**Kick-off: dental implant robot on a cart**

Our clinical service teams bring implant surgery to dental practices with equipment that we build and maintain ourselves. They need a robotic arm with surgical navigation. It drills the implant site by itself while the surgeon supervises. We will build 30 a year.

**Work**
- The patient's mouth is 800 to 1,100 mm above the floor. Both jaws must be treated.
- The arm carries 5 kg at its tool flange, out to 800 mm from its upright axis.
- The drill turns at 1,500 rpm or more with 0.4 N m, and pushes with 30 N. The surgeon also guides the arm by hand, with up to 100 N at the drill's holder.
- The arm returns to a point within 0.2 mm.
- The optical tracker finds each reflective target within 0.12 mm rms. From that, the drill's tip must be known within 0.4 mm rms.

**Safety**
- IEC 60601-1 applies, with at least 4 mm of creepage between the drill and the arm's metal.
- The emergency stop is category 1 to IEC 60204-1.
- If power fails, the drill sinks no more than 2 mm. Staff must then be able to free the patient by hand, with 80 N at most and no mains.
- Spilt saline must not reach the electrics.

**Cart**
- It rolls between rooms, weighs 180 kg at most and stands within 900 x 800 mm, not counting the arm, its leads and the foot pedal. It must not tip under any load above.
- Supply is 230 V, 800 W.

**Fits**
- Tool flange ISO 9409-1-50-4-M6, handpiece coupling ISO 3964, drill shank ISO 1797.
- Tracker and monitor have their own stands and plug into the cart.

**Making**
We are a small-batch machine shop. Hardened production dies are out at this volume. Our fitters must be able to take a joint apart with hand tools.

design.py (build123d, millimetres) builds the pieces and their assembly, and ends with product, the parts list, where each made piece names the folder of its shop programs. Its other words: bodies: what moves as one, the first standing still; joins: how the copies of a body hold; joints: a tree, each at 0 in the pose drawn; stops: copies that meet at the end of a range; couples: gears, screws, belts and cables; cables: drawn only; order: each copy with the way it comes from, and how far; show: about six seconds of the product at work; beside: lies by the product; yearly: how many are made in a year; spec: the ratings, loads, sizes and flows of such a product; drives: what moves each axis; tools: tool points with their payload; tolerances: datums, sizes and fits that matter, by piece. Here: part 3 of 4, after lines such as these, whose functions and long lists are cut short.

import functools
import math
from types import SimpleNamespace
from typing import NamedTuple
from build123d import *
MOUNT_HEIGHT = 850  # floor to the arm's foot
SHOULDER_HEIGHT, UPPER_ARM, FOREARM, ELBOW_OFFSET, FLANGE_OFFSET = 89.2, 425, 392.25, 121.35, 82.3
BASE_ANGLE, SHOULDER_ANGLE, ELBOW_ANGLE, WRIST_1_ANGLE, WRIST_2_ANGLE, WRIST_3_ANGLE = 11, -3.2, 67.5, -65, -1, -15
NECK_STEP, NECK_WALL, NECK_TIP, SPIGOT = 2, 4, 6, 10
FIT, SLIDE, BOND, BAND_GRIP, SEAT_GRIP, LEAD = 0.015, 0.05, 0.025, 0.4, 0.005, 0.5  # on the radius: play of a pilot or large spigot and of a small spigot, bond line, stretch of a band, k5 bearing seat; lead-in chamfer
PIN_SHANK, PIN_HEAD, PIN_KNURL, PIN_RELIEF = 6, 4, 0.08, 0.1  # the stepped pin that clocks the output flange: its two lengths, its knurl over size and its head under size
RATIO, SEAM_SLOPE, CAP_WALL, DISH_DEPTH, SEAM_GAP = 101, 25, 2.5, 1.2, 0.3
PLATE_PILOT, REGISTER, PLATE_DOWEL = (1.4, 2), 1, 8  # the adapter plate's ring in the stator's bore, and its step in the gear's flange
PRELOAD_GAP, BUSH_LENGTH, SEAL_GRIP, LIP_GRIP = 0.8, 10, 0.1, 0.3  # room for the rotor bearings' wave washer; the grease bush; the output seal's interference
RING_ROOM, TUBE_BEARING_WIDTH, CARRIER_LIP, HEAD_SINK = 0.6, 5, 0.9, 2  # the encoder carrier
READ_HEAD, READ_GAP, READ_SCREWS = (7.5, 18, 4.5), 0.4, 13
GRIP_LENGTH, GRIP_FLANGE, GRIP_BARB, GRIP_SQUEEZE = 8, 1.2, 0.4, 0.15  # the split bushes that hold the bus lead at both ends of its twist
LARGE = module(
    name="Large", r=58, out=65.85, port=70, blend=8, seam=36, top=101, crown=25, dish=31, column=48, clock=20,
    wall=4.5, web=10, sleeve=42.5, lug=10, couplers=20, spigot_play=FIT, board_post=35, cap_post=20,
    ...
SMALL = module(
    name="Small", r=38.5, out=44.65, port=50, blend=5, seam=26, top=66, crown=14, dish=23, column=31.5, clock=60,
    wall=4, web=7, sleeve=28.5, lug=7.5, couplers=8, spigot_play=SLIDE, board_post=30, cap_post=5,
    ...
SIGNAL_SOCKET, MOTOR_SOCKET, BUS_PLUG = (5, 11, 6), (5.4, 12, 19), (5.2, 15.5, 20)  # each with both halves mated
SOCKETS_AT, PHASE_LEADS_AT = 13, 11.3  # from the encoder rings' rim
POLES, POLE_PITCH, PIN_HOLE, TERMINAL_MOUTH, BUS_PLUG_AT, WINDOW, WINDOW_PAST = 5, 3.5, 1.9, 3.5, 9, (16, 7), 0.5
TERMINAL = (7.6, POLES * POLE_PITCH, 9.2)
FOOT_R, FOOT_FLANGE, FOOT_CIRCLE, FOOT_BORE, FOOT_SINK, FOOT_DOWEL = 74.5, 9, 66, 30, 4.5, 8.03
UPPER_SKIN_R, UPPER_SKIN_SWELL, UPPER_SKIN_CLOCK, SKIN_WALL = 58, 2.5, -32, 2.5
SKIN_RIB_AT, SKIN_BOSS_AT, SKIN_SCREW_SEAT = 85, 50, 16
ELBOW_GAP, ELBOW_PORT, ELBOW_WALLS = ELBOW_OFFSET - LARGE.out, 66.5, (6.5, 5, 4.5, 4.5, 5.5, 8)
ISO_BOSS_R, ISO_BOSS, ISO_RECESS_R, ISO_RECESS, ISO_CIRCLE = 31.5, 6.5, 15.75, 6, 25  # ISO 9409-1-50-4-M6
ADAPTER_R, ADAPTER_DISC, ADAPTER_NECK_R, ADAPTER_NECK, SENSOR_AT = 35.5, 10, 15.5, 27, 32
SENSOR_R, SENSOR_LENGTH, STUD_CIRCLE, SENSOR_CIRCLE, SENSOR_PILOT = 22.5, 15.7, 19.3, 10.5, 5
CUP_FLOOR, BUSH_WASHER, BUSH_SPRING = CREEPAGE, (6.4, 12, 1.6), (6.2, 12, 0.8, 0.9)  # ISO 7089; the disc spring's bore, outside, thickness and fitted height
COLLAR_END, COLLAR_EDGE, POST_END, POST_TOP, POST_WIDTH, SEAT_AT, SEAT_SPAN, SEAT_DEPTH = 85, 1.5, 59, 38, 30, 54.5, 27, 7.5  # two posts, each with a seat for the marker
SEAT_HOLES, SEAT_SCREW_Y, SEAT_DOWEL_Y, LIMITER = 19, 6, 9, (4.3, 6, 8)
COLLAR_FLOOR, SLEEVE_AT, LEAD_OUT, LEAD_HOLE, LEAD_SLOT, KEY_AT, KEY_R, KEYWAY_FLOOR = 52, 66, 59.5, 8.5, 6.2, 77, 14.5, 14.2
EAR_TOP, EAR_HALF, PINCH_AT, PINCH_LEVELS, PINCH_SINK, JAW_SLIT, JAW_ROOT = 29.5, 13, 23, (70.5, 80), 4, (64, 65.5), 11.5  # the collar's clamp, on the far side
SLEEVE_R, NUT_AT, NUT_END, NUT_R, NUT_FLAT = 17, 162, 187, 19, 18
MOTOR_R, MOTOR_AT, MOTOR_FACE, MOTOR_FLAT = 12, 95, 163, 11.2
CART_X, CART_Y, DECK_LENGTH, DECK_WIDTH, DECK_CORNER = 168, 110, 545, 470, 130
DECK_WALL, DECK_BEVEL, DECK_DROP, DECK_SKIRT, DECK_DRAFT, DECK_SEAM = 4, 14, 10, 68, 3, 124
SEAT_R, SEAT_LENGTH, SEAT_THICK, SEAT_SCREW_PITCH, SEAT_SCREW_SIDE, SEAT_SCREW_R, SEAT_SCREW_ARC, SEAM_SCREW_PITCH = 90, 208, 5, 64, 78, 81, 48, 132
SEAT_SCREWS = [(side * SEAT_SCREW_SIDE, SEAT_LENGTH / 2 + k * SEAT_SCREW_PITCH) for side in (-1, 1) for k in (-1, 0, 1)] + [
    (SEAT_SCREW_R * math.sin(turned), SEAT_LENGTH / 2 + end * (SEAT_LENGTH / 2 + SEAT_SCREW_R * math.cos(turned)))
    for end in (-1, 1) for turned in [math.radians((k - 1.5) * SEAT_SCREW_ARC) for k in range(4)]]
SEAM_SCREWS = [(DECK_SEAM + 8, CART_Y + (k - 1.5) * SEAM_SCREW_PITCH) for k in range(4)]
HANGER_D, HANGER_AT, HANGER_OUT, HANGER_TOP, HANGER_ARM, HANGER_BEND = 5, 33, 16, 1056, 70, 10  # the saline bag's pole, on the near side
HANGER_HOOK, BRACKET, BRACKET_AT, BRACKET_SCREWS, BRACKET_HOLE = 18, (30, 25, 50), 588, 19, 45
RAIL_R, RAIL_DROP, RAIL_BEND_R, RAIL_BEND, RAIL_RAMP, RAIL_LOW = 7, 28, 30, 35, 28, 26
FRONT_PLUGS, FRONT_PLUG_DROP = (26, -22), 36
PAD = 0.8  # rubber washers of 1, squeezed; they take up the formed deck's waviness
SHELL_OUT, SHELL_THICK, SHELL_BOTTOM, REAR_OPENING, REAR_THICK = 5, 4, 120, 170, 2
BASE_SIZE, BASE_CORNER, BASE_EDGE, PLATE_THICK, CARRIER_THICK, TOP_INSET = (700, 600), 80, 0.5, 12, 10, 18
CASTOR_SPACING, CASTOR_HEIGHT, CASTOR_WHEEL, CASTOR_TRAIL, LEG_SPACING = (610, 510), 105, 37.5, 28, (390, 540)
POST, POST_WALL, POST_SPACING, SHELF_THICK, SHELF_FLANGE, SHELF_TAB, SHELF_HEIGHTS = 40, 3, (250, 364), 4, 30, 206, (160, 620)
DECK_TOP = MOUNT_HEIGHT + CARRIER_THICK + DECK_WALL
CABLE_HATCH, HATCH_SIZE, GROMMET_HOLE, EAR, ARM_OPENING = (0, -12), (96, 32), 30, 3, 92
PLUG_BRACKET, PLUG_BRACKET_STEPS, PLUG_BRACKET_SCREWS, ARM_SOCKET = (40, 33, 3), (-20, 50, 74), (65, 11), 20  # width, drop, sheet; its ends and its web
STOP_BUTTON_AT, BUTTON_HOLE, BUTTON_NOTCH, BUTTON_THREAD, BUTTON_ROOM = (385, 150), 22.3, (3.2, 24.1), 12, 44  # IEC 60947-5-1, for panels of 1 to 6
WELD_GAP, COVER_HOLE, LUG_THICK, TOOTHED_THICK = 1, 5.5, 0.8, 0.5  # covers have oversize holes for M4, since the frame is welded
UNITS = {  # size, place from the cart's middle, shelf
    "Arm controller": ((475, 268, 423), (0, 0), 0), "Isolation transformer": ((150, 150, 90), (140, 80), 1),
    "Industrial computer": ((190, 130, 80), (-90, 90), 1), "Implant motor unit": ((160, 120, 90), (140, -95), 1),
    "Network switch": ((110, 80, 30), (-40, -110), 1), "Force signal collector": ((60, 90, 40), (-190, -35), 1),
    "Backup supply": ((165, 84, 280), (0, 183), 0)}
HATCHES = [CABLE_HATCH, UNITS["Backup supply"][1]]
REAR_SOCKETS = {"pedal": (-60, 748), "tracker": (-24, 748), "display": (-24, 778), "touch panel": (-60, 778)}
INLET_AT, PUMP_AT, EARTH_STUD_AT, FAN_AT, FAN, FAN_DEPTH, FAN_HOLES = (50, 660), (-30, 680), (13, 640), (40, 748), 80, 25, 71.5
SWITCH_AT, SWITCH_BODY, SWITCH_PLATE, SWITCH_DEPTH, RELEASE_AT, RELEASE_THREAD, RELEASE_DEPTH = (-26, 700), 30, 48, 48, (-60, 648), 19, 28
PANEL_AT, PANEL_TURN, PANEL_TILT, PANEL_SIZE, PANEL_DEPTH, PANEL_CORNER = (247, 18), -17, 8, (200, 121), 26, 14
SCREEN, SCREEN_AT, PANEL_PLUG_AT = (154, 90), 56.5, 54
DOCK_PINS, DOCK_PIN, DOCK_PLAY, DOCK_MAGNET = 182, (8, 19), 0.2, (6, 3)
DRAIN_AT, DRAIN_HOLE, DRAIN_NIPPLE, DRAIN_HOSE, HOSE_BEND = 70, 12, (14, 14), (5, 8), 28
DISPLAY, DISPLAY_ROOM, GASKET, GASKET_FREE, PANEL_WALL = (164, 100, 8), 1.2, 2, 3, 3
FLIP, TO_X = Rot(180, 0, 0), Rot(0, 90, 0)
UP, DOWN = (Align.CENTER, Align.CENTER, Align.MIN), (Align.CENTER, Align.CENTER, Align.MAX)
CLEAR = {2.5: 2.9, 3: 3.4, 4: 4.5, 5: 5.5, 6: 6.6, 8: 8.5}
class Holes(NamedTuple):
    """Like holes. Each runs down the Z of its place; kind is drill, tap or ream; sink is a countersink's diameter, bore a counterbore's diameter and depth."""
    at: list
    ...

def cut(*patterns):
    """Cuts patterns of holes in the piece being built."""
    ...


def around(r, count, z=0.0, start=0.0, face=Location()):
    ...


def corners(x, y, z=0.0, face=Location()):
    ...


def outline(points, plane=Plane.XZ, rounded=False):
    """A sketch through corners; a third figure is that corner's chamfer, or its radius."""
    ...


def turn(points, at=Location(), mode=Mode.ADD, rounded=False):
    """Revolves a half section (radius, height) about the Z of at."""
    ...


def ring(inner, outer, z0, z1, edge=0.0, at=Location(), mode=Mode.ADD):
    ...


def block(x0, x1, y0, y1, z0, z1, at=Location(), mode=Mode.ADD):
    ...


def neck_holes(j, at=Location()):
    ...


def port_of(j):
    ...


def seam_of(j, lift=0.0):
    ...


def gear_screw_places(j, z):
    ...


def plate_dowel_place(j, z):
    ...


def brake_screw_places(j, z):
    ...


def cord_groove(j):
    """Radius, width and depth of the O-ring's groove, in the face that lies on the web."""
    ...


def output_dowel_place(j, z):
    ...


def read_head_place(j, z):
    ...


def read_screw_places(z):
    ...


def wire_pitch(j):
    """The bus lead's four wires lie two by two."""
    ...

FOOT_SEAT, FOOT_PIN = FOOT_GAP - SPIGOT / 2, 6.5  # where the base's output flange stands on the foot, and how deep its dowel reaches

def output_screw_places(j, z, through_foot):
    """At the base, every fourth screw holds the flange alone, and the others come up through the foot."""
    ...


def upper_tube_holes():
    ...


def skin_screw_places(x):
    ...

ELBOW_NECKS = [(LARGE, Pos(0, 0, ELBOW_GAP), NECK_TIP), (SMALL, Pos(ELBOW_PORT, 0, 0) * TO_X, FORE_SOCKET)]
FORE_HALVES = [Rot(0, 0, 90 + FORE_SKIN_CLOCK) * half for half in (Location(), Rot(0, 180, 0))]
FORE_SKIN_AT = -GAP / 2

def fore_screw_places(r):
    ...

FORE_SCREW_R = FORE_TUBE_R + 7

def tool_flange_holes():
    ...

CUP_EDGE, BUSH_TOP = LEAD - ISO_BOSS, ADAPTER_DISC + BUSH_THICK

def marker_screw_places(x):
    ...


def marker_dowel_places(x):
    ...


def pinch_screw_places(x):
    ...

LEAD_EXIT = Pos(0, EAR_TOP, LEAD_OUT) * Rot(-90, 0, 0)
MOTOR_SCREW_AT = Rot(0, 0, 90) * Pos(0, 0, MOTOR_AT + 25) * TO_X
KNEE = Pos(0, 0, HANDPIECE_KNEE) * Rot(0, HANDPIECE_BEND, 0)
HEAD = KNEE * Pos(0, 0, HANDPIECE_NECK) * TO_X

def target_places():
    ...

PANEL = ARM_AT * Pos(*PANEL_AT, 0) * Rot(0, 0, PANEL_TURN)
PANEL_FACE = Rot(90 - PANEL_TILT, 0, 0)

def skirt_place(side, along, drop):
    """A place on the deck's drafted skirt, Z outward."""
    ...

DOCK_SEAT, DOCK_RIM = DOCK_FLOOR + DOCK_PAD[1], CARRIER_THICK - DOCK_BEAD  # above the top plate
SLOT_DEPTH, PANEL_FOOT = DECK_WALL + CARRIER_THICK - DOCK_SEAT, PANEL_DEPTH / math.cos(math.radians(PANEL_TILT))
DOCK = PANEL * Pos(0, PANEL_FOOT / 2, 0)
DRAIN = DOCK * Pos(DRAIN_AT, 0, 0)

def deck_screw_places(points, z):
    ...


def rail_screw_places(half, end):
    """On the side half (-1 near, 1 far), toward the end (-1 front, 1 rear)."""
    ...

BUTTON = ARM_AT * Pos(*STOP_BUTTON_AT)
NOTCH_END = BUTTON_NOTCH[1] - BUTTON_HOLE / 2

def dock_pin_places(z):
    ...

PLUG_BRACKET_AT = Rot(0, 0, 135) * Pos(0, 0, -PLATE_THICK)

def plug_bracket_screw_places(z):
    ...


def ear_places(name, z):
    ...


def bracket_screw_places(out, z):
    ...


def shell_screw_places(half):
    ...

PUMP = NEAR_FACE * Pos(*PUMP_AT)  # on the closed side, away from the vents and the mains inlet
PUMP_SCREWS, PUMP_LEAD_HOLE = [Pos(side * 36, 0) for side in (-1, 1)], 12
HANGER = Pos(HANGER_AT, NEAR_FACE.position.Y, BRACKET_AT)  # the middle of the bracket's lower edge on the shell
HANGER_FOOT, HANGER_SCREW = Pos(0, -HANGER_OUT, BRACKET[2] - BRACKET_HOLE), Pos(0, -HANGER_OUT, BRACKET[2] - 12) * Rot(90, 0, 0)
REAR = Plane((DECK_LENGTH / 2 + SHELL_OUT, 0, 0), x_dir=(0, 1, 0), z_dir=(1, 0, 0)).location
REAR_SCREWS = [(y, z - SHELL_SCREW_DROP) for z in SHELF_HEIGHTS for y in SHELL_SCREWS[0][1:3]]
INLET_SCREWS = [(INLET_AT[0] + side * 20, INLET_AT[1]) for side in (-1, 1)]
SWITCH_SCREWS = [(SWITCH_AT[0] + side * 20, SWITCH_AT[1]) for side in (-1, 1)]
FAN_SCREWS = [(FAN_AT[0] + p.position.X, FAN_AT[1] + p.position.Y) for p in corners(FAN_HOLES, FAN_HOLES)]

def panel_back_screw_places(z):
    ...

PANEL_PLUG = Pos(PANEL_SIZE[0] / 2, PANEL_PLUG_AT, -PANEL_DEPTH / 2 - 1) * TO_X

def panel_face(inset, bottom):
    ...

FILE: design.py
def make_touch_panel_case():
    floor, half = SCREEN_AT - DISPLAY[1] / 2 - DISPLAY_ROOM, PANEL_SIZE[0] / 2
    with BuildPart() as part:
        extrude(PANEL_FACE * panel_face(0, -20), -PANEL_DEPTH)
        fillet(part.faces().sort_by(Axis(PANEL_FACE.position, PANEL_FACE.z_axis.direction))[-1].edges(), 2.9)
        split(bisect_by=Plane.XY, keep=Keep.TOP)
        extrude(part.faces().filter_by(Plane.XY).sort_by(Axis.Z)[0], SLOT_DEPTH, dir=(0, 0, -1))
        chamfer(part.edges().group_by(Axis.Z)[0], 1.5)
        with BuildPart(mode=Mode.SUBTRACT):
            extrude(PANEL_FACE * Pos(0, 0, -PANEL_WALL) * panel_face(PANEL_WALL, floor), -PANEL_DEPTH)
            for x0, x1 in ((-half, -DISPLAY[0] / 2 - DISPLAY_ROOM), (DISPLAY[0] / 2 + DISPLAY_ROOM, half)):
                for y0, y1 in ((0, 38), (PANEL_SIZE[1] - 22, PANEL_SIZE[1])):
                    block(x0, x1, y0, y1, -2 * PANEL_DEPTH, 0, PANEL_FACE, Mode.SUBTRACT)
            block(-20, 20, floor + DISPLAY[1] + 2 * DISPLAY_ROOM, PANEL_SIZE[1], -PANEL_WALL - DISPLAY[2], 0, PANEL_FACE, Mode.SUBTRACT)
        block(-SCREEN[0] / 2, SCREEN[0] / 2, SCREEN_AT - SCREEN[1] / 2, SCREEN_AT + SCREEN[1] / 2, -PANEL_WALL - 1, 1, PANEL_FACE, Mode.SUBTRACT)
        cut(Holes([PANEL_FACE * p for p in panel_back_screw_places(-PANEL_DEPTH)], 2.4, 12), Holes([PANEL_FACE * PANEL_PLUG], 10.2, PANEL_WALL))
        # A hole and a slot for the dock's two pins, and a pocket for the magnet that the dock's switch senses
        with BuildSketch(Plane.XY.offset(-SLOT_DEPTH)):
            with Locations((-DOCK_PINS / 2, PANEL_FOOT / 2)):
                Circle((DOCK_PIN[0] + DOCK_PLAY) / 2)
            with Locations((DOCK_PINS / 2, PANEL_FOOT / 2)):
                SlotCenterToCenter(1.5, DOCK_PIN[0] + DOCK_PLAY)
        extrude(amount=DOCK_PIN[1] + 1, mode=Mode.SUBTRACT)
        cut(Holes([Pos(0, PANEL_FOOT / 2, -SLOT_DEPTH) * FLIP], DOCK_MAGNET[0] + 0.3, DOCK_MAGNET[1] + 0.2))
    return part.part


def make_touch_panel_back():
    with BuildPart() as part:
        extrude(Pos(0, 0, -PANEL_DEPTH) * panel_face(0, 5.5), -PANEL_WALL)
        with Locations(*[Pos(0, SCREEN_AT, -PANEL_DEPTH) * p for p in corners(DISPLAY[0] - 14, DISPLAY[1] - 14)]):
            Cylinder(4, PANEL_DEPTH - PANEL_WALL - GASKET - DISPLAY[2], align=UP)
        cut(Holes(panel_back_screw_places(-PANEL_DEPTH - PANEL_WALL), CLEAR[3], PANEL_WALL))
    return part.part


# ======== Cart: bought units, to their outside sizes
def touch_display():
    with BuildPart() as part:
        Box(*DISPLAY, align=DOWN)
    return part.part


def display_gasket():  # drawn at its free thickness
    with BuildPart() as part:
        with Locations((0, 0, -GASKET / 2)):
            Box(*DISPLAY[:2], GASKET_FREE)
            Box(SCREEN[0] + 1, SCREEN[1] + 1, GASKET_FREE, mode=Mode.SUBTRACT)
    return part.part


def earth_lug():
    with BuildPart() as part:
        ring(2.15, 4, 0, LUG_THICK)
        block(-2, 2, 3, 10, 0, LUG_THICK)
        ring(0, 2, 9, 17, at=Pos(0, 0, 2.1) * Rot(-90, 0, 0))
    return part.part


def sealing_washer(d, outside):
    """Drawn at its free thickness of 1, a tenth into each face."""
    with BuildPart() as part:
        ring(d / 2 + 0.1, outside / 2, PAD / 2 - 0.5, PAD / 2 + 0.5)
    return part.part


def saddle_washer():
    """Hollowed for the rail, which runs along Y; a tenth into each face."""
    with BuildPart() as part:
        ring(2.1, 4.5, PAD / 2 - 0.5, PAD + 2)
        with Locations(Pos(0, 0, PAD + RAIL_R) * Rot(90, 0, 0)):
            Cylinder(RAIL_R - 0.1, 10, mode=Mode.SUBTRACT)
    return part.part


def washer(bore, outside, thick):
    with BuildPart() as part:
        ring(bore / 2, outside / 2, 0, thick)
    return part.part


def electronic_unit(name):
    (length, width, height), at, _ = UNITS[name]
    with BuildPart() as part:
        with Locations(at):
            Box(length, width, height, align=UP)
            fillet(part.edges().filter_by(Axis.X), 4)
            Box(length + 36, 40, EAR, align=UP)
        cut(Holes(ear_places(name, EAR), CLEAR[4], EAR))
    return part.part


def socket(d, plug_length=0):
    """A round panel socket with its thread toward -Z, and the mated plug with its bend relief."""
    r = d / 2
    with BuildPart() as part:
        turn([(0, -12), (r, -12, LEAD), (r, 0), (r + 2, 0), (r + 2, 2.5, LEAD), (0, 2.5)])
        if plug_length:
            turn([(0, 2.5), (r, 2.5), (r, plug_length * 0.3), (r - 0.8, plug_length * 0.35), (r - 0.8, plug_length * 0.6), (r / 2 + 0.3, plug_length), (0, plug_length)])
        else:
            ring(0, r - 2, -6, 2.5, mode=Mode.SUBTRACT)
    return part.part


def grommet():
    with BuildPart() as part:
        turn([(5, 2), (18, 2, 1), (18, 0), (GROMMET_HOLE / 2, 0), (GROMMET_HOLE / 2, -SHELF_THICK), (18, -SHELF_THICK), (18, -SHELF_THICK - 2, 1), (5, -SHELF_THICK - 2)])
    return part.part


def edge_grommet():
    with BuildPart() as part:
        for grow, z, thick in ((3, 0, 1.5), (0, -SHELF_THICK, SHELF_THICK), (3, -SHELF_THICK - 1.5, 1.5)):
            with BuildSketch(Plane.XY.offset(z)):
                SlotOverall(*[size + 2 * grow for size in HATCH_SIZE])
                SlotOverall(*[size - 3 for size in HATCH_SIZE], mode=Mode.SUBTRACT)
            extrude(amount=thick)
    return part.part


def fan():  # frame and hub, without the blades
    with BuildPart() as part:
        with BuildSketch():
            RectangleRounded(FAN, FAN, 4)
            Circle(FAN / 2 - 2, mode=Mode.SUBTRACT)
            Circle(16)
            with PolarLocations(FAN / 4 + 5, 4):
                Rectangle(FAN / 2 - 10, 3)
        extrude(amount=-FAN_DEPTH)
        cut(Holes(corners(FAN_HOLES, FAN_HOLES), CLEAR[4], FAN_DEPTH))
    return part.part


def cable_bush():  # slit along its side, so that it opens round the lead
    with BuildPart() as part:
        ring(2.9, 4.4, SLEEVE_R - 2 - EAR_TOP, 0)
        block(-0.2, 0.2, -5, 0, -EAR_TOP, 0, mode=Mode.SUBTRACT)
    return part.part


def stop_button():
    with BuildPart() as part:
        turn([(0, -45), (10, -45), (10, -BUTTON_THREAD - 1), (11, -BUTTON_THREAD), (11, 0), (15, 0), (15, 12), (9, 12), (9, 20), (20, 20), (20, 27), (14, 32), (0, 33)])
        block(10, NOTCH_END - 0.3, -1.5, 1.5, -3, -1)
    return part.part


def mains_inlet():  # IEC 60320 C14
    with BuildPart() as part:
        block(-25, 25, -27, 27, 0, 3)
        block(-13.3, 13.3, -23.3, 23.3, -24, 0)
        block(-12, 12, -20, -3, -14, 3, mode=Mode.SUBTRACT)
        block(-11, 11, 4, 14, 3, 4)
        cut(Holes([Pos(y - INLET_AT[0], 0, 3) for y, _ in INLET_SCREWS], CLEAR[3], 3))
    return part.part


def main_switch():
    with BuildPart() as part:
        with BuildSketch():
            RectangleRounded(SWITCH_PLATE, SWITCH_PLATE, 4)
        extrude(amount=3)
        ring(0, SWITCH_BODY / 2, -SWITCH_DEPTH, 9, 1)
        with BuildSketch(Plane.XY.offset(9)):
            SlotOverall(SWITCH_BODY - 2, 8, rotation=90)
        extrude(amount=14)
        cut(Holes([Pos(y - SWITCH_AT[0], 0, 3) for y, _ in SWITCH_SCREWS], CLEAR[3], 3))
    return part.part


def release_button():  # sunk in its guard, so that a knee doesn't press it
    r = RELEASE_THREAD / 2
    with BuildPart() as part:
        turn([(0, -RELEASE_DEPTH), (r - 1, -RELEASE_DEPTH), (r - 1, -13), (r, -12), (r, 0), (r + 3, 0), (r + 3, 12, LEAD), (r + 1, 12), (r + 1, 2), (r - 2, 2), (r - 2, 5, 1), (0, 5)])
    return part.part


def pump():
    with BuildPart() as part:
        with BuildSketch():
            RectangleRounded(82, 50, 8)
        extrude(amount=3)
        ring(0, 28, 3, 45, 4)
        cut(Holes([at * Pos(0, 0, 3) for at in PUMP_SCREWS], CLEAR[3], 3))
    return part.part


def pump_gasket():  # drawn at its free thickness
    with BuildPart() as part:
        with BuildSketch():
            RectangleRounded(82, 50, 8)
            Circle(PUMP_LEAD_HOLE / 2, mode=Mode.SUBTRACT)
            with Locations(*PUMP_SCREWS):
                Circle(CLEAR[3] / 2, mode=Mode.SUBTRACT)
        extrude(amount=0.5, both=True)
    return part.part


def dock_switch():
    with BuildPart() as part:
        ring(0, 4, -30, 0, LEAD)
    return part.part


def pedal():
    with BuildPart() as part:
        extrude(outline([(-60, 0), (60, 0), (60, 18, 6), (-60, 42, 10)], rounded=True), 45, both=True)
    return part.part

def castor_head():
    with BuildPart() as part:
        turn([(0, -14), (9, -14), (9, -11.05), (6, -11.05), (6, -8), (24, -8), (24, 0), (6, 0), (6, PLATE_THICK), (0, PLATE_THICK)])
    return part.part


CASTOR_AXLE = Pos(CASTOR_TRAIL, 0, CASTOR_WHEEL - CASTOR_HEIGHT) * Rot(90, 0, 0)


def castor_fork():
    axle = CASTOR_WHEEL - CASTOR_HEIGHT
    with BuildPart() as part:
        extrude(outline([(-24, -8.05), (30, -8.05), (CASTOR_TRAIL + 12, axle - 10, 8), (CASTOR_TRAIL - 10, axle - 10, 8)], rounded=True), 17, both=True)
        block(-30, 50, -14, 14, -CASTOR_HEIGHT, -11, mode=Mode.SUBTRACT)
        ring(0, 6.05, -12, 0, mode=Mode.SUBTRACT)
        ring(0, 4, -19, 19, at=CASTOR_AXLE)
        # The pedal that locks wheel and swivel, drawn as one with the fork
        extrude(outline([(28, -9), (55, -12), (80, -24), (78, -28), (54, -16), (28, -13)]), 17, both=True)
    return part.part


def castor_wheel():
    with BuildPart() as part:
        turn([(4.05, -13.9), (10, -13.9), (10, -12), (CASTOR_WHEEL, -12, 5), (CASTOR_WHEEL, 12, 5), (10, 12), (10, 13.9), (4.05, 13.9)], rounded=True)
    return part.part


LEG_TOP = CASTOR_HEIGHT + PLATE_THICK + 3


def support_leg():
    with BuildPart() as part:
        turn([(0, 0), (28, 0), (28, 8), (11, 18), (8, 18), (8, LEG_TOP, 1), (0, LEG_TOP)])
        with BuildSketch(Plane.XY.offset(18)):
            RegularPolygon(8.5, 6, major_radius=False)
        extrude(amount=12)
    return part.part


# ======== Where everything stands, and the order in which it goes together
CART = Pos(CART_X, CART_Y, 0)
DECK = CART * Pos(0, 0, DECK_TOP)
MOUNT = Pos(0, 0, MOUNT_HEIGHT)
FROM_PORT = Pos(0, 0, -SMALL.out) * port_of(SMALL).inverse()
OUTPUT_1 = MOUNT * Pos(0, 0, SHOULDER_HEIGHT)
HOUSING_1 = OUTPUT_1 * Rot(0, 0, 90 + BASE_ANGLE)
OUTPUT_2 = HOUSING_1 * port_of(LARGE) * Pos(0, 0, LARGE.out)
HOUSING_2 = OUTPUT_2 * Rot(0, 0, 180 + SHOULDER_ANGLE)
HOUSING_3 = HOUSING_2 * Pos(UPPER_ARM, 0, 0) * Rot(0, 0, 180)
OUTPUT_3 = HOUSING_3 * Rot(0, 0, 180 - ELBOW_ANGLE)
ELBOW = OUTPUT_3 * Pos(0, 0, -ELBOW_OFFSET)
HOUSING_4 = ELBOW * Pos(FOREARM, 0, 0) * Rot(0, 180, 0)
OUTPUT_4 = HOUSING_4 * Rot(0, 0, WRIST_1_ANGLE)
HOUSING_5 = OUTPUT_4 * FROM_PORT
OUTPUT_5 = HOUSING_5 * Rot(0, 0, WRIST_2_ANGLE - 90)
HOUSING_6 = OUTPUT_5 * FROM_PORT
OUTPUT_6 = HOUSING_6 * Rot(0, 0, WRIST_3_ANGLE)
TOOL = OUTPUT_6 * Pos(0, 0, -FLANGE_OFFSET) * FLIP
UPPER = HOUSING_2 * Pos(UPPER_ARM / 2, 0, 0) * TO_X
FORE = ELBOW * Pos((FOREARM - SMALL.port + ELBOW_PORT) / 2, 0, 0) * TO_X
EARTH = CART * ear_places("Arm controller", SHELF_HEIGHTS[1])[1]  # the upper shelf's spare hole
EARTH_STUD = CART * REAR * Pos(*EARTH_STUD_AT) * Rot(0, 180, 0)
PEDAL = CART * Pos(520, -120, 0)

LINKS = ["cart", "shoulder link", "upper arm", "forearm", "wrist 1 link", "wrist 2 link", "tool"]
AXES = [SimpleNamespace(name=name, j=j, housing=h, output=o, parent=LINKS[k], child=LINKS[k + 1], case=LINKS[k + (k < 2)], driven=LINKS[k + (k >= 2)])
        for k, (name, j, h, o) in enumerate([("base", LARGE, HOUSING_1, OUTPUT_1), ("shoulder", LARGE, HOUSING_2, OUTPUT_2), ("elbow", LARGE, HOUSING_3, OUTPUT_3),
                                             ("wrist 1", SMALL, HOUSING_4, OUTPUT_4), ("wrist 2", SMALL, HOUSING_5, OUTPUT_5), ("wrist 3", SMALL, HOUSING_6, OUTPUT_6)])]

places, bodies, joins, order = {}, {link: [] for link in LINKS}, [], []
joints, couples, drives, stops, cables = [], [], [], [], []


def point(at, *local):
    return [round(v, 3) for v in (at * Pos(*local) if local else at).position]


def way(at, sign=1):
    return [round(sign * v, 6) for v in at.z_axis.direction]


def stand(piece, body, at):
    """Stands a copy of a piece on a body, and gives the copy's name."""
    places.setdefault(piece, []).append(at)
    bodies.setdefault(body, []).append(copy := f"{piece}-{len(places[piece])}")
    return copy


def put(steps, copies, side, travel):
    steps.append({"put": copies, "from": side, "travel": travel})


def fit(steps, piece, body, at, side, travel, *held):
    """One step: a copy comes in from side; held is the copy that it is joined to, and how."""
    put(steps, [copy := stand(piece, body, at)], side, travel)
    if held:
        joins.append([copy, *held])
    return copy


def fasten(steps, piece, body, frame, spots, travel=30, aside=None):
    """Screws, nuts or washers, each along its own axis, and before that from aside; those that come the same way share a step."""
    ways = {}
    for at in spots:
        ways.setdefault(tuple(way(frame * at)), []).append(stand(piece, body, frame * at))
    for side, copies in ways.items():
        if aside:
            steps.append({"put": copies, "path": [[travel * v for v in side], [500 * v for v in aside]]})
        else:
            put(steps, copies, list(side), travel)
    return [copy for copies in ways.values() for copy in copies]


def group(steps, name, its_steps, side, travel):
    steps.append({"group": name, "steps": its_steps})
    put(steps, ["@" + name], side, travel)


def hinge(name, on, moves, at, **more):
    joints.append({"name": name, "type": "hinge", "on": on, "moves": moves, "at": point(at), "axis": way(at), **more})


def socket_places(j):
    """Bus terminals on top of the board; encoder, brake and motor sockets under it. The slack of their leads lies round the brake and the carrier, where nothing turns."""
    under = [Rot(0, 0, a) * Pos(j.encoder_r + SOCKETS_AT, 0, j.board) * FLIP for a in j.columns]
    return {"port": Pos(j.socket_at, j.socket_y, j.board_top), "tube": Pos(-j.socket_at, j.socket_y, j.board_top), "encoders": under[0], "brake": under[1], "motor": under[2]}


def bus_plug_place(j):
    """Beside the motor, in the side port."""
    return Pos(max(j.sleeve, j.board_r) + 3.5, 0, BUS_PLUG_AT)


ARM_PLUG = MOUNT * PLUG_BRACKET_AT * Pos(0, 0, -PLUG_BRACKET[1]) * FLIP


def build_module(axis):
    """The steps that build one joint module on the bench."""
    j, h, o, case, driven, size = axis.j, axis.housing, axis.output, axis.case, axis.driven, axis.j.name + " "
    spin, front, rear, steps, bench = axis.name + " rotor", way(h, -1), way(h), [], []
    shell = fit(steps, size + "housing", case, h, rear, 0)
    windings = fit(steps, size + "stator", case, h, front, 100, shell, "glue")
    shaft = fit(bench, size + "rotor shaft", spin, h, rear, 0)
    magnets = fit(bench, size + "rotor", spin, h, front, 90, shaft, "glue")
    fit(bench, size + "tube bush", spin, h * Pos(0, 0, j.shaft_end), rear, 15, shaft, "press")  # a gap seal: it keeps the gear's grease from the brake, and doesn't touch the tube
    for z, side in ((j.wall_face, rear), (j.web_face - j.bearing_width, front)):
        inner, outer = (stand(f"Bearing {j.bearing} {part} ring", body, h * Pos(0, 0, z)) for part, body in (("inner", spin), ("outer", case)))
        put(bench, [inner, outer], side, 60)
        joins.append([inner, shaft, "press"])
    group(steps, spin, bench, front, 130)
    bench = []
    plate = fit(bench, size + "adapter plate", case, h, rear, 0)
    fit(bench, f"Dowel 3x{PLATE_DOWEL}", case, h * plate_dowel_place(j, j.gear_back), rear, 15, plate, "press")
    fit(bench, size + "wave washer", case, h * Pos(0, 0, j.web_face - j.bearing_width - PRELOAD_GAP), rear, 15)  # the front bearing floats on it
    fit(bench, size + "O-ring", case, h * Pos(0, 0, j.web_face - cord_groove(j)[2] + j.cord / 2), rear, 10)
    group(steps, axis.name + " adapter plate", bench, front, 70)
    gear = [stand(size + part, body, at) for part, body, at in (("wave generator", spin, h), ("flexspline", case, h), ("output bearing outer ring", case, h),
                                                                ("output bearing inner ring", driven, o), ("circular spline", driven, o))]
    put(steps, gear, front, 70)
    fit(steps, size + "circlip", spin, h, front, 15, shaft, "snap")  # with the two flats it holds the wave generator
    # Both rings of gear screws are of class 12.9, set in thread sealant; their friction alone carries three times the peak torque.
    fasten(steps, f"Gear screw M{j.screw}x{j.gear_screw_length}", case, h, gear_screw_places(j, j.outer_ring_face), 60)
    fit(steps, size + "output seal", case, h, front, 20, shell, "press")
    bench = []
    flange = fit(bench, size + "output flange", driven, o, rear, 0)
    tube = fit(bench, size + "wire tube", driven, o, rear, 25, flange, "press")
    # The pilot centres the flange and the pin only clocks it: its thinner head takes up the error in its distance from the pilot.
    fit(bench, "Stepped pin 3x10", driven, o * output_dowel_place(j, j.gear_face - PIN_SHANK), rear, 15, flange, "press")
    group(steps, axis.name + " output flange", bench, front, 130)
    heads = j.gear_face - SPIGOT + j.screw + 0.5
    fasten(steps, f"Gear screw M{j.screw}x{j.out_screw_length}", driven, o, output_screw_places(j, heads, False) + output_screw_places(j, heads, True) * (driven != "cart"))
    # Springs close the brake, at any speed and without play: large 1.4 N m, 141 N m at the joint, which needs 113 at full reach and payload; small 0.2 N m, 20 N m, which needs 9.
    # Both slip below their gear's peak torque. Both encoder rings unscrew, and the joint then comes apart.
    put(steps, [stand(size + "brake", case, h), stand(size + "brake disc", spin, h)], rear, 60)
    fit(steps, size + "motor encoder ring", spin, h * Pos(0, 0, j.motor_ring), rear, 60)
    bench, seat = [], h * Pos(0, 0, j.carrier_top - TUBE_BEARING_WIDTH)
    carrier = fit(bench, size + "encoder carrier", case, h, rear, 0)
    inner, outer = (stand(f"Bearing {j.tube_bearing} {part} ring", body, seat) for part, body in (("inner", driven), ("outer", case)))
    put(bench, [inner, outer], rear, 15)
    joins.append([outer, carrier, "press"])
    fit(bench, "Motor read head", case, h * read_head_place(j, j.carrier_roof - READ_HEAD[2]), front, 15)
    fit(bench, "Joint read head", case, heads := h * read_head_place(j, j.carrier_top), rear, 15)  # its gap is set with a feeler, in the play of the screws
    fasten(bench, "Screw M2.5x12", case, heads, read_screw_places(READ_HEAD[2] - HEAD_SINK))
    # The bearing slides onto the tube and centres the carrier before its screws are tightened; the joint's ring then runs within 0.01 of its read head's axis.
    group(steps, axis.name + " encoder carrier", bench, rear, 60)
    fasten(steps, f"Screw M2.5x{j.brake_screw}", case, h, brake_screw_places(j, j.carrier_top - HEAD_SINK), 60)
    fit(steps, size + "joint encoder ring", driven, o * Pos(0, 0, j.joint_ring), rear, 60)
    fasten(steps, f"Standoff M3x{j.board_post}", case, h, around(j.column, 3, j.back, j.clock), 60)
    bench = []
    board = fit(bench, size + "drive board", case, h * Pos(0, 0, j.board), rear, 0)
    for use, at in socket_places(j).items():
        fit(bench, {"encoders": "Signal plug", "brake": "Signal plug", "motor": "Motor plug"}.get(use, "Bus terminal"), case, h * at, way(h * at), 15, board, "solder")
    group(steps, axis.name + " board", bench, rear, 60)
    fasten(steps, f"Standoff M3x{j.cap_post}", case, h, around(j.column, 3, j.board_top, j.clock))
    # The bus leads go through the tube and over the board's edge by their ferruled ends; their plugs stay outside, and join module to module.
    if axis.name != "shoulder":
        fit(steps, "Bus plug", case, h * bus_plug_place(j), way(h * TO_X), 50)
    # The lead is gripped at the board and at the flange, with 3 mm of slack between them: its twist ends there, and no terminal or plug is worked.
    if axis is not AXES[-1]:
        fit(steps, size + "board grip", case, h * Pos(0, 0, j.board), rear, 15, board, "snap")
        fit(steps, size + "tube grip", driven, o * Pos(0, 0, j.tube_start), front, 15, tube, "press")

    # Travel is limited by the controller alone; the elbow's is the 160 degrees each way of straight that its links leave.
    hinge(axis.name, axis.parent, axis.child, h, range=[-160 + ELBOW_ANGLE, 160 + ELBOW_ANGLE] if axis.name == "elbow" else [-360, 360])
    hinge(spin, case, spin, h)
    couples.append({"follows": spin, "drive": axis.name, "ratio": RATIO if case == axis.parent else -RATIO, "between": [gear[0], gear[4 if driven == axis.child else 1]], "unit": True})
    # The ratings are the gear's: its mean and its repeated peak torque.
    drives.append({"joint": axis.name, "by": [windings, magnets], "rated": j.rated, "peak": j.peak, "speed": 180, "brake": True})
    return steps


def close_gap(steps, j, body, at, band=True):
    """The split ring is opened round the neck; the rubber band is stretched over the housing onto its tail, or the cladding closes over it."""
    for piece in ["slip ring"] + ["gap band"] * band:
        steps.append({"put": [stand(f"{j.name} {piece}", body, at)], "in_place": "opened"})


def couple(steps, j, body, at, band=True, screw=10):
    """Screws a neck to its spigot, and closes the gap over the screws."""
    fasten(steps, f"Coupling screw M3x{screw}", body, at, neck_holes(j).at)
    close_gap(steps, j, body, at, band)


def build_cart():
    up, down, out = [0, 0, 1], [0, 0, -1], [1, 0, 0]
    base = fit(order, "Base plate", "cart", CART * Pos(0, 0, CASTOR_HEIGHT), up, 0)
    posts = [fit(order, "Post", "cart", CART * at, up, 20, base, "weld") for at in corners(*POST_SPACING, CASTOR_HEIGHT + PLATE_THICK)]  # the frame is put together dry, squared, then MIG welded
    plates = [fit(order, "Shelf", "cart", CART * Pos(0, 0, z), up, MOUNT_HEIGHT - z + 30) for z in SHELF_HEIGHTS]
    plates.append(fit(order, "Top plate", "cart", CART * Pos(0, 0, MOUNT_HEIGHT - PLATE_THICK), up, 20))
    joins.extend([post, plate, "weld"] for post in posts for plate in plates)
    for piece, at in [("Grommet", Location())] + [("Edge grommet", CART * Pos(*hatch)) for hatch in HATCHES]:  # folded into their holes
        order.append({"put": [stand(piece, "cart", at * Pos(0, 0, SHELF_HEIGHTS[1]))], "in_place": "opened"})
    for k, at in enumerate(corners(*CASTOR_SPACING, CASTOR_HEIGHT), 1):
        fork, wheel = f"castor {k} fork", f"castor {k} wheel"
        put(order, castor := [stand("Castor head", "cart", CART * at), stand("Castor fork", fork, CART * at), stand("Castor wheel", wheel, CART * at * CASTOR_AXLE)], down, 20)
        hinge(f"castor {k} swivel", "cart", fork, CART * at, holds_by=castor[:2])
        hinge(wheel, fork, wheel, CART * at * CASTOR_AXLE, holds_by=castor[1:])
    for k, at in enumerate(corners(*LEG_SPACING), 1):  # the castors' pedals park the cart; where it stays at one chair, the legs are screwed down and locked by their nuts
        bench = []
        fit(bench, "Support leg", "cart", CART * at, up, 0)
        fit(bench, "Nut M16", "cart", CART * at * Pos(0, 0, CASTOR_HEIGHT) * FLIP, up, 40)
        group(order, f"leg {k}", bench, down, 40)

    for at in around(FOOT_CIRCLE, 2, -8, 45):
        fit(order, "Dowel 8x16", "cart", MOUNT * at, up, 20, plates[-1], "press")
    # What is spilt into the touch panel's slot runs from the cup down a hose, past the shelves, and out under the cart.
    bench, dock, drain = [], CART * MOUNT * DOCK, CART * MOUNT * DRAIN
    cup = fit(bench, "Dock cup", "cart", dock, up, 0)
    nipple = fit(bench, "Drain nipple", "cart", drain, down, 10)
    group(order, "dock cup", bench, up, 40)
    fasten(order, "Screw M4x20", "cart", dock, [at * FLIP for at in dock_pin_places(-PLATE_THICK)])
    order.append({"put": [hose := stand("Drain hose", "cart", CART)], "in_place": "threaded"})
    order.append({"put": [clip := stand("Hose clip", "cart", drain * Pos(0, 0, -DRAIN_NIPPLE[0] - 10))], "in_place": "opened"})
    joins.extend([[hose, nipple, "press"], [clip, hose, "clamp"]])
    fit(order, "Dock switch", "cart", dock * Pos(0, 0, -0.3), down, 20)
    fasten(order, "Nut M8", "cart", dock, [Pos(0, 0, -PLATE_THICK) * FLIP])
    fit(order, "Foot", "cart", MOUNT, up, 20)
    fasten(order, "Screw M8x16", "cart", MOUNT, around(FOOT_CIRCLE, 4, FOOT_FLANGE - FOOT_SINK))
    fit(order, "Deck carrier", "cart", CART * MOUNT, up, 40)
    order.append({"put": [bead := stand("Dock bead", "cart", dock * Pos(0, 0, DOCK_RIM))], "in_place": "poured"})
    joins.extend([[bead, cup, "glue"], [bead, "Rear deck-1", "glue"]])

    bench = []
    fit(bench, "Front deck", "cart", DECK, up, 0)
    for y, piece, d in zip(FRONT_PLUGS, ("Grey connector", "Black connector"), (14, 10)):
        at = DECK * skirt_place(2, -y, FRONT_PLUG_DROP)
        fasten(bench, f"Sealing washer {d}", "cart", at, [Location()])
        fit(bench, piece, "cart", at * Pos(0, 0, PAD), way(at), 20)
        fasten(bench, f"Socket nut M{d}", "cart", at, [Pos(0, 0, -DECK_WALL) * FLIP])
    for half, piece in ((-1, "Near rail"), (1, "Far rail")):
        fasten(bench, "Saddle washer", "cart", DECK, rail_screw_places(half, -1))
        fit(bench, piece, "cart", DECK, [0, half, 0], 300)
        for at in rail_screw_places(half, 1):
            fit(bench, "Saddle washer", "cart", DECK * at, way(DECK * at, -1), 30)
        fasten(bench, "Button screw M4x12", "cart", DECK, [p * Pos(0, 0, -DECK_WALL) * FLIP for p in rail_screw_places(half, -1)])
    fit(bench, "Rear deck", "cart", DECK, down, 70)
    fasten(bench, "Button screw M4x12", "cart", DECK, [p * Pos(0, 0, -DECK_WALL) * FLIP for half in (-1, 1) for p in rail_screw_places(half, 1)])
    fasten(bench, "Sealing washer 22", "cart", DECK * BUTTON, [Location()])
    fit(bench, "Stop button", "cart", DECK * BUTTON * Pos(0, 0, PAD), up, 50)
    fasten(bench, "Button nut M22", "cart", DECK * BUTTON, [Pos(0, 0, -DECK_WALL) * FLIP], 50)
    group(order, "deck", bench, up, 90)
    for piece, at, how in (("Seam bead", DECK, "poured"), ("Skirt seal", CART, "wound")):
        order.append({"put": [seal := stand(piece, "cart", at)], "in_place": how})
        joins.append([seal, "Front deck-1", "glue"])
    fit(order, "Seat cover", "cart", Pos(0, 0, DECK_TOP), up, 30)
    fasten(order, "Sunk screw M3x25", "cart", DECK, deck_screw_places(SEAT_SCREWS, SEAT_THICK) + deck_screw_places(SEAM_SCREWS, 0))

    # The touch panel is docked on two pins, and lifts off to be held. Docked, it is in the shoulder's way: the dock's switch then makes
    # the controller's safety limits keep the base between -50 and 225 degrees. With the dock empty the base has its whole range.
    bench, face, panel = [], DECK * PANEL * PANEL_FACE, "touch panel"
    case = fit(bench, "Touch panel case", panel, DECK * PANEL, up, 0)
    fit(bench, "Black connector", panel, face * PANEL_PLUG, way(face * PANEL_PLUG), 20)
    fasten(bench, "Socket nut M10", panel, face * PANEL_PLUG, [Pos(0, 0, -PANEL_WALL) * FLIP], 15, way(face, -1))
    gasket = fit(bench, "Display gasket", panel, face * Pos(0, SCREEN_AT, -PANEL_WALL), way(face, -1), 30, case, "glue")
    fit(bench, "Touch display", panel, face * Pos(0, SCREEN_AT, -PANEL_WALL - GASKET), way(face, -1), 30, gasket, "glue")
    fit(bench, "Touch panel back", panel, face, way(face, -1), 30)
    fasten(bench, "Tapping screw 2.9x13", panel, face, panel_back_screw_places(-PANEL_DEPTH - PANEL_WALL))
    fit(bench, "Dock magnet", panel, DECK * DOCK * Pos(0, 0, 0.2 - SLOT_DEPTH), down, 10, case, "glue")
    group(order, panel, bench, up, 40)
    joints.append({"name": panel, "type": "slide", "on": "cart", "moves": panel, "at": point(DECK * PANEL), "axis": up, "range": [0, DOCK_PIN[1] + 9], "comes_out": True})
    stops.append({"joint": panel, "at": 0, "between": [case, cup]})

    for name, (_, (x, _), shelf) in UNITS.items():
        at, side = CART * Pos(0, 0, SHELF_HEIGHTS[shelf]), [0, 1, 0] if name == "Backup supply" else [-1, 0, 0] if x < 0 else out
        fit(order, name, "cart", at, side, 550)
        fasten(order, "Button screw M4x8", "cart", at, ear_places(name, EAR), 110 if shelf else 30, side if shelf else None)
    fasten(order, "Toothed washer", "cart", EARTH, [Location()])
    fasten(order, "Earth lug", "cart", EARTH, [Pos(0, 0, TOOTHED_THICK)])
    fasten(order, "Button screw M4x6", "cart", EARTH, [Pos(0, 0, TOOTHED_THICK + LUG_THICK)])
    bench, rear = [], CART * REAR
    sheet = fit(bench, "Rear panel", "cart", rear, out, 0)
    fit(bench, "Earth stud", "cart", EARTH_STUD * Pos(0, 0, -REAR_THICK), out, 20, sheet, "press")
    for use, piece, d in zip(REAR_SOCKETS, ("Grey connector", "Open socket", "Open socket", "Black connector"), (14, 14, 14, 10)):
        fit(bench, piece, "cart", rear * Pos(*REAR_SOCKETS[use], REAR_THICK), out, 20)
        fasten(bench, f"Socket nut M{d}", "cart", rear, [Pos(*REAR_SOCKETS[use]) * FLIP])
    fit(bench, "Mains inlet", "cart", rear * Pos(*INLET_AT, REAR_THICK), out, 30)
    fit(bench, "Main switch", "cart", rear * Pos(*SWITCH_AT, REAR_THICK), out, 60)
    fit(bench, "Brake release button", "cart", rear * Pos(*RELEASE_AT, REAR_THICK), out, 40)
    fasten(bench, "Button nut M19", "cart", rear, [Pos(*RELEASE_AT) * FLIP], 40)
    fit(bench, "Fan", "cart", rear * Pos(*FAN_AT), [-1, 0, 0], 30)
    for screw, lock_nut, spots, above, below in (("Screw M3x10", "Lock nut M3", INLET_SCREWS + SWITCH_SCREWS, 3, 0), ("Button screw M4x35", "Lock nut M4", FAN_SCREWS, 0, FAN_DEPTH)):
        fasten(bench, screw, "cart", rear, [Pos(*at, REAR_THICK + above) for at in spots], 40)
        fasten(bench, lock_nut, "cart", rear, [Pos(*at, -below) * FLIP for at in spots])
    for piece, level in (("Toothed washer", 0), ("Earth lug", TOOTHED_THICK), ("Lock nut M4", TOOTHED_THICK + LUG_THICK)):
        fasten(bench, piece, "cart", EARTH_STUD, [Pos(0, 0, level)])
    group(order, "rear panel", bench, out, 80)
    fasten(order, "Button screw M4x8", "cart", rear, [Pos(*at, REAR_THICK) for at in REAR_SCREWS])


def close_cart():
    """The shells go on once the arm is screwed down and plugged in from below."""
    up, near, bench = [0, 0, 1], [0, -1, 0], []
    fit(bench, "Near shell", "cart", CART, near, 0)
    fit(bench, "Pump gasket", "cart", CART * PUMP * Pos(0, 0, PAD / 2), near, 10)
    fit(bench, "Irrigation pump", "cart", CART * PUMP * Pos(0, 0, PAD), near, 30)
    fasten(bench, "Screw M3x16", "cart", CART * PUMP, [at * Pos(0, 0, PAD + 3) for at in PUMP_SCREWS], 50)
    fasten(bench, "Lock nut M3", "cart", CART * PUMP, [at * Pos(0, 0, -SHELL_THICK) * FLIP for at in PUMP_SCREWS])
    group(order, "near shell", bench, near, 320)
    fit(order, "Far shell", "cart", CART, [0, 1, 0], 320)
    fasten(order, "Button screw M4x8", "cart", CART, shell_screw_places(-1) + shell_screw_places(1))
    fit(order, "Hanger bracket", "cart", CART * HANGER, near, 20)
    fasten(order, "Button screw M4x35", "cart", CART, bracket_screw_places(SHELL_THICK + BRACKET[1], SHELF_HEIGHTS[1]), 40)
    fit(order, "Bag hanger", "cart", CART * HANGER * HANGER_FOOT, up, 60)
    fasten(order, "Set screw M4x5", "cart", CART * HANGER, [HANGER_SCREW * Pos(0, 0, HANGER_D / 2 + 5)])
    fit(order, "Pedal", "cart", PEDAL, up, 20)


def build_arm():
    """Every screw and encoder ring of the arm and the tool goes in with medium thread-locker, but for those of the caps and the cladding."""
    base, shoulder, elbow, *wrist = AXES
    gap = lambda axis: axis.output * Pos(0, 0, -axis.j.out)
    port = lambda axis: axis.housing * port_of(axis.j)
    modules = {axis.name: build_module(axis) for axis in AXES}
    arm, bench = [], []
    group(arm, "shoulder module", modules["shoulder"], way(UPPER), 0)
    tube = fit(bench, "Upper arm tube", "upper arm", UPPER, way(UPPER), 0)
    for axis in (shoulder, elbow):
        fit(bench, "Tube end fitting", "upper arm", port(axis), way(port(axis), -1), 30, tube, "glue")
    fasten(bench, "Button screw M4x8", "upper arm", UPPER, upper_tube_holes()[0].at)
    group(arm, "upper arm tube", bench, way(UPPER), 30)
    couple(arm, LARGE, "upper arm", port(shoulder), band=False)
    group(arm, "elbow module", modules["elbow"], way(UPPER), 30)
    couple(arm, LARGE, "upper arm", port(elbow), band=False)
    front, back = (UPPER * Rot(0, 0, UPPER_SKIN_CLOCK + angle) for angle in (0, 180))
    fit(arm, "Upper arm front cladding", "upper arm", front, way(front * TO_X), 70, tube, "clamp")
    fit(arm, "Upper arm back cladding", "upper arm", back, way(back * TO_X), 70, tube, "clamp")
    fasten(arm, "Tapping screw 2.9x25", "upper arm", back, skin_screw_places(SKIN_SCREW_SEAT), 50)
    group(arm, "base module", modules["base"], way(port(base), -1), 30)
    couple(arm, LARGE, "shoulder link", gap(shoulder))
    bend = fit(arm, "Elbow", "forearm", ELBOW, way(ELBOW, -1), 30)
    couple(arm, LARGE, "forearm", gap(elbow))
    fit(arm, "Forearm tube", "forearm", FORE, way(FORE), 50, bend, "glue")  # the elbow's peak torque asks 1.5 MPa of this bond
    fasten(arm, "Coupling screw M3x8", "forearm", ELBOW * ELBOW_NECKS[1][1], neck_holes(SMALL).at)
    for axis in wrist:
        group(arm, axis.name + " module", modules[axis.name], way(port(axis), -1), 30)
        couple(arm, SMALL, axis.case, port(axis), screw=8 if axis is wrist[0] else 10)
    fit(arm, "Tool flange", "tool", TOOL, way(TOOL), 30)
    couple(arm, SMALL, "tool", gap(wrist[-1]))
    fasten(arm, "Tool port plug", "tool", TOOL, tool_flange_holes()["port"].at)
    for half in FORE_HALVES:
        at = FORE * Pos(0, 0, FORE_SKIN_AT) * half
        fit(arm, "Forearm cladding", "forearm", at, way(at * TO_X), 50)
        fasten(arm, "Sunk screw M3x10", "forearm", at, fore_screw_places(FORE_SCREW_R))
    fit(arm, "Dowel 3x10", "cart", base.output * output_dowel_place(LARGE, LARGE.gear_face - SPIGOT - FOOT_PIN), way(MOUNT, -1), 15, "Large output flange-1", "press")
    group(order, "arm", arm, way(MOUNT), 30)
    # The arm is screwed to its foot from below, through the top plate's opening, so it comes off with the deck and the foot in place.
    fasten(order, "Gear screw M4x35", "cart", MOUNT, output_screw_places(LARGE, FOOT_SINK, True), 110, [-1, 0, 0])
    close_gap(order, LARGE, "cart", gap(base))
    bench, bracket = [], MOUNT * PLUG_BRACKET_AT
    fit(bench, "Plug bracket", "cart", bracket, way(MOUNT), 0)
    fit(bench, "Arm connector", "cart", ARM_PLUG, way(ARM_PLUG), 20)
    fasten(bench, "Socket nut M20", "cart", ARM_PLUG, [Pos(0, 0, -PLUG_BRACKET[2]) * FLIP], 15)
    order.extend([{"group": "plug bracket", "steps": bench}, {"put": ["@plug bracket"], "path": [[0, 0, -50], [-500, 0, 0]]}])
    fasten(order, "Button screw M4x12", "cart", bracket, plug_bracket_screw_places(-PLUG_BRACKET[2]), 60, [-1, 0, 0])
    for axis in AXES:
        j = axis.j
        fit(order, j.name + " cap gasket", axis.case, axis.housing * seam_of(j).location, way(axis.housing), 100, f"{j.name} housing-{AXES.index(axis) % 3 + 1}", "glue")
        fit(order, j.name + " cap", axis.case, axis.housing, way(axis.housing), 100)
        fasten(order, "Screw M3x6", axis.case, axis.housing, around(j.column, 3, j.cap_seat + CAP_WALL, j.clock))

def build_end_effector():
    out, back = way(TOOL), way(TOOL, -1)
    fit(order, "Insulating cup", "tool", TOOL, out, 20)
    bench = []
    adapter = fit(bench, "Sensor adapter", "tool", TOOL, out, 0)
    fit(bench, "Ceramic dowel", "tool", TOOL * Pos(ISO_CIRCLE, 0, ADAPTER_DISC - 20), back, 20, adapter, "glue")
    group(order, "adapter", bench, out, 20)
    fasten(order, "Insulating bush", "tool", TOOL, around(ISO_CIRCLE, 4, 0, 45), 45)
    # Tightened to 1.2 N m, each screw pulls with 1 kN: 12 MPa on its bush, and 1.7 on the cup, of which hand guiding lifts 0.7. The disc springs follow the plastics' creep.
    for piece, level in (("Washer M6", 0), ("Disc spring", BUSH_WASHER[2]), ("Button screw M6x25", BUSH_WASHER[2] + BUSH_SPRING[3])):
        fasten(order, piece, "tool", TOOL, around(ISO_CIRCLE, 4, BUSH_TOP + level, 45), 45)
    fit(order, "Force sensor", "tool", TOOL, out, 20)
    for at in around(STUD_CIRCLE, 4, ADAPTER_NECK, 0, FLIP):
        order.append({"put": [stand("Nut M3", "tool", TOOL * at)], "path": [[5 * v for v in back], [30 * v for v in way(TOOL * at * TO_X)]]})
    collar = fit(order, "Clamp collar", "tool", TOOL, out, 20)
    fit(order, "Dowel 3x8", "tool", TOOL * Pos(KEY_R, 0, KEY_AT) * TO_X, way(TOOL * TO_X), 15, collar, "press")
    fasten(order, "Screw M3x10", "tool", TOOL, around(SENSOR_CIRCLE, 4, COLLAR_FLOOR, 45), 50)
    bench = []
    fit(bench, "Holder sleeve", "tool", TOOL, out, 0)
    put(bench, motor := [stand("Micromotor", "tool", TOOL), stand("Micromotor rotor", "micromotor rotor", TOOL)], back, 140)
    fasten(bench, "Set screw M4x5", "tool", TOOL, [MOTOR_SCREW_AT * Pos(0, 0, MOTOR_FLAT + 5)])
    # With the bush and the two pinch screws out, sleeve, motor and lead come away as one.
    group(order, "holder", bench, out, 30)
    fit(order, "Cable bush", "tool", TOOL * LEAD_EXIT, way(TOOL * LEAD_EXIT), 20, collar, "press")
    fasten(order, "Screw M4x20", "tool", TOOL, pinch_screw_places(PINCH_SINK - EAR_HALF), 40)
    joins.append([collar, "Holder sleeve-1", "clamp"])
    bench = []
    put(bench, gearbox := [stand("Handpiece", "tool", TOOL), stand("Handpiece shaft", "micromotor rotor", TOOL), stand("Neck shaft", "neck shaft", TOOL * KNEE),
                           stand("Handpiece chuck", "drill", TOOL * HEAD)], out, 0)
    joins.append([gearbox[0], motor[0], "snap"])
    fit(bench, "Collet nut", "tool", TOOL, back, 40)
    fit(bench, "Collet", "tool", TOOL, back, 40)
    group(order, "handpiece", bench, out, 50)
    bench, top = [], way(TOOL * TO_X)
    marker = fit(bench, "Marker", "tool", TOOL, top, 0)
    for at in marker_dowel_places(POST_TOP - 6):
        fit(bench, "Dowel 3x12", "tool", TOOL * at, way(TOOL * at, -1), 15, marker, "press")
    for at in marker_screw_places(POST_TOP):  # the screws clamp these steel sleeves, so the nylon's creep doesn't slacken them
        fit(bench, "Compression limiter", "tool", TOOL * at, top, 20, marker, "glue")
    for at in target_places():
        fit(bench, "Infrared target", "tool", TOOL * at, way(TOOL * at), 10, marker, "glue")
    group(order, "marker", bench, top, 60)
    fasten(order, "Screw M4x14", "tool", TOOL, marker_screw_places(POST_TOP + LIMITER[2]))
    fit(order, "Drill", "drill", TOOL * HEAD, way(TOOL * HEAD, -1), 20, gearbox[3], "snap")  # the chuck's latch, which its button opens
    hinge("drill", "tool", "drill", TOOL * HEAD)
    hinge("micromotor rotor", "tool", "micromotor rotor", TOOL * Pos(0, 0, MOTOR_FACE))
    hinge("neck shaft", "tool", "neck shaft", TOOL * KNEE)
    couples.append({"follows": "neck shaft", "drive": "drill", "ratio": 1, "between": gearbox[2:], "unit": True})
    couples.append({"follows": "micromotor rotor", "drive": "neck shaft", "ratio": 20, "between": gearbox[1:3], "unit": True})
    drives.append({"joint": "drill", "by": motor, "rated": 0.5, "peak": 0.8, "speed": 12000})


build_cart()
build_arm()
close_cart()
build_end_effector()


# ======== Cables
def lay(d, colour, corners_, bend=None):
    """A cable along straight runs between (body, point) corners, each rounded to the bend radius."""
    bend, spots, through = bend or 3.3 * d, [Vector(at) for _, at in corners_], []
    ways = [(b - a).normalized() for a, b in zip(spots, spots[1:])]

    def note(body, at, heading):
        if not through or (at - Vector(through[-1][1])).length > 0.6:
            through.append([body, [round(v, 2) for v in at], [round(v, 4) for v in heading]])

    note(corners_[0][0], spots[0], ways[0])
    for (body, _), at, a, b in zip(corners_[1:], spots[1:], ways, ways[1:]):
        half = math.radians(a.get_angle(b)) / 2
        note(body, at - a * bend * math.tan(half), a)
        if half > 0.2:
            note(body, at + (b - a).normalized() * bend * (1 / math.cos(half) - 1), (a + b).normalized())
        note(body, at + b * bend * math.tan(half), b)
    note(corners_[-1][0], spots[-1], ways[-1])
    cables.append({"d": d, "finish": colour + " plastic", "through": through})


def run(body, frame, *spots):
    return [(body, point(frame, *at)) for at in spots]


BUS_WIRES = {"red": (-2, 1, -1), "yellow": (-0.5, -1, -1), "black": (1, -1, 1), "orange": (2, 1, 1)}  # its pole from the terminal's middle, and its corner of the bundle


def from_terminal(axis, use, pole):
    return run(axis.case, axis.housing * socket_places(axis.j)[use], (TERMINAL[0] / 2, pole * POLE_PITCH, TERMINAL_MOUTH))


def to_port(axis, pole, z):
    """From the board, over its edge and down beside the motor to the height z."""
    j = axis.j
    edge, y = bus_plug_place(j).position.X, 0.8 * pole * POLE_PITCH
    return from_terminal(axis, "port", pole) + run(axis.case, axis.housing, (edge, y, j.board_top + TERMINAL_MOUTH), (edge, y, z))


def to_bus_plug(axis, x, y):
    return run(axis.case, axis.housing * bus_plug_place(axis.j), (-x, y, -x - BUS_PLUG_AT), (-x, y, 0))


def to_output(axis, pole, x, y, other):
    """From the board through its grip and down the wire tube, where it twists with the joint, to the grip in the flange, where the bundle's Y is that of other."""
    j, h = axis.j, axis.housing
    twist, start, end = h.y_axis.direction.get_signed_angle(other.y_axis.direction, h.z_axis.direction), j.joint_ring, j.tube_start + GRIP_LENGTH + 2
    twisted = [spot for k in range(1, 5) for spot in run(axis.driven, h * Rot(0, 0, twist * k / 4), (x, y, start + (end - start) * k / 4))]
    return from_terminal(axis, "tube", pole) + run(axis.case, h, (x, y, j.board_top + TERMINAL_MOUTH), (x, y, start)) + twisted


def wire_arm():
    # Each lead is drawn along its shortest way, without its service loop, and the twisted bus pair as one wire
    base, shoulder, elbow, wrist_1, wrist_2, wrist_3 = AXES
    for colour, (pole, *corner) in BUS_WIRES.items():
        for axis in (base, elbow, wrist_1, wrist_2, wrist_3):
            lay(axis.j.wire, colour, to_port(axis, pole, BUS_PLUG_AT + BUS_PLUG[2]))
        d, (x, y), row = LARGE.wire, [side * wire_pitch(LARGE) / 2 for side in corner], 0.8 * pole * POLE_PITCH
        lay(d, colour, to_output(base, pole, x, y, HOUSING_1) + run("cart", HOUSING_1, (x, y, (ARM_PLUG * Pos(0, 0, -12)).position.Z - HOUSING_1.position.Z)))
        lay(d, colour, to_output(shoulder, pole, x, y, HOUSING_1) + to_bus_plug(base, x, y))
        lay(d, colour, to_port(shoulder, pole, 0) + run("upper arm", HOUSING_2, (UPPER_ARM / 2, 0, row)) + to_bus_plug(elbow, 0, row))
        lay(d, colour, to_output(elbow, pole, x, y, HOUSING_4) + run("forearm", HOUSING_4, (FOREARM - x, y, -x)) + to_bus_plug(wrist_1, x, y))
        x, y = [side * wire_pitch(SMALL) / 2 for side in corner]
        for axis, after in ((wrist_1, wrist_2), (wrist_2, wrist_3)):
            lay(SMALL.wire, colour, to_output(axis, pole, x, y, after.housing) + to_bus_plug(after, x, y))
    for axis in AXES:
        j = axis.j
        heads, brake, motor = (axis.housing * Rot(0, 0, angle) * Pos(j.encoder_r, 0, 0) for angle in j.columns)
        for k, colour in ((-1, "blue"), (0, "white"), (1, "brown")):
            lay(j.wire, colour, run(axis.case, motor, *[(PHASE_LEADS_AT, k * POLE_PITCH, z) for z in (j.stack_end + j.winding, j.board - MOTOR_SOCKET[2])]))
        rise = lambda y, z: [(SOCKETS_AT, y, z), (SOCKETS_AT, y, j.board - SIGNAL_SOCKET[2])]
        low, high, side = j.carrier_roof - READ_HEAD[2] / 2, j.carrier_top + READ_HEAD[2] / 2, READ_HEAD[1] / 2
        lay(1, "grey", run(axis.case, heads, (READ_GAP + READ_HEAD[0], -2, low), *rise(-2, low)))
        lay(1, "grey", run(axis.case, heads, (5, side, high), (5, side + 4, high), (SOCKETS_AT, side + 4, high), (SOCKETS_AT, side + 4, high - 9), *rise(3, high - 9)))
        for y, colour in ((2, "red"), (-2, "black")):
            lay(1, colour, run(axis.case, brake, (j.brake_r - j.encoder_r, y, j.brake_top - 3), *rise(y, j.brake_top - 3)))


def terminal(unit, x, y):
    (_, _, height), at, shelf = UNITS[unit]
    return at[0] + x, at[1] + y, SHELF_HEIGHTS[shelf] + height
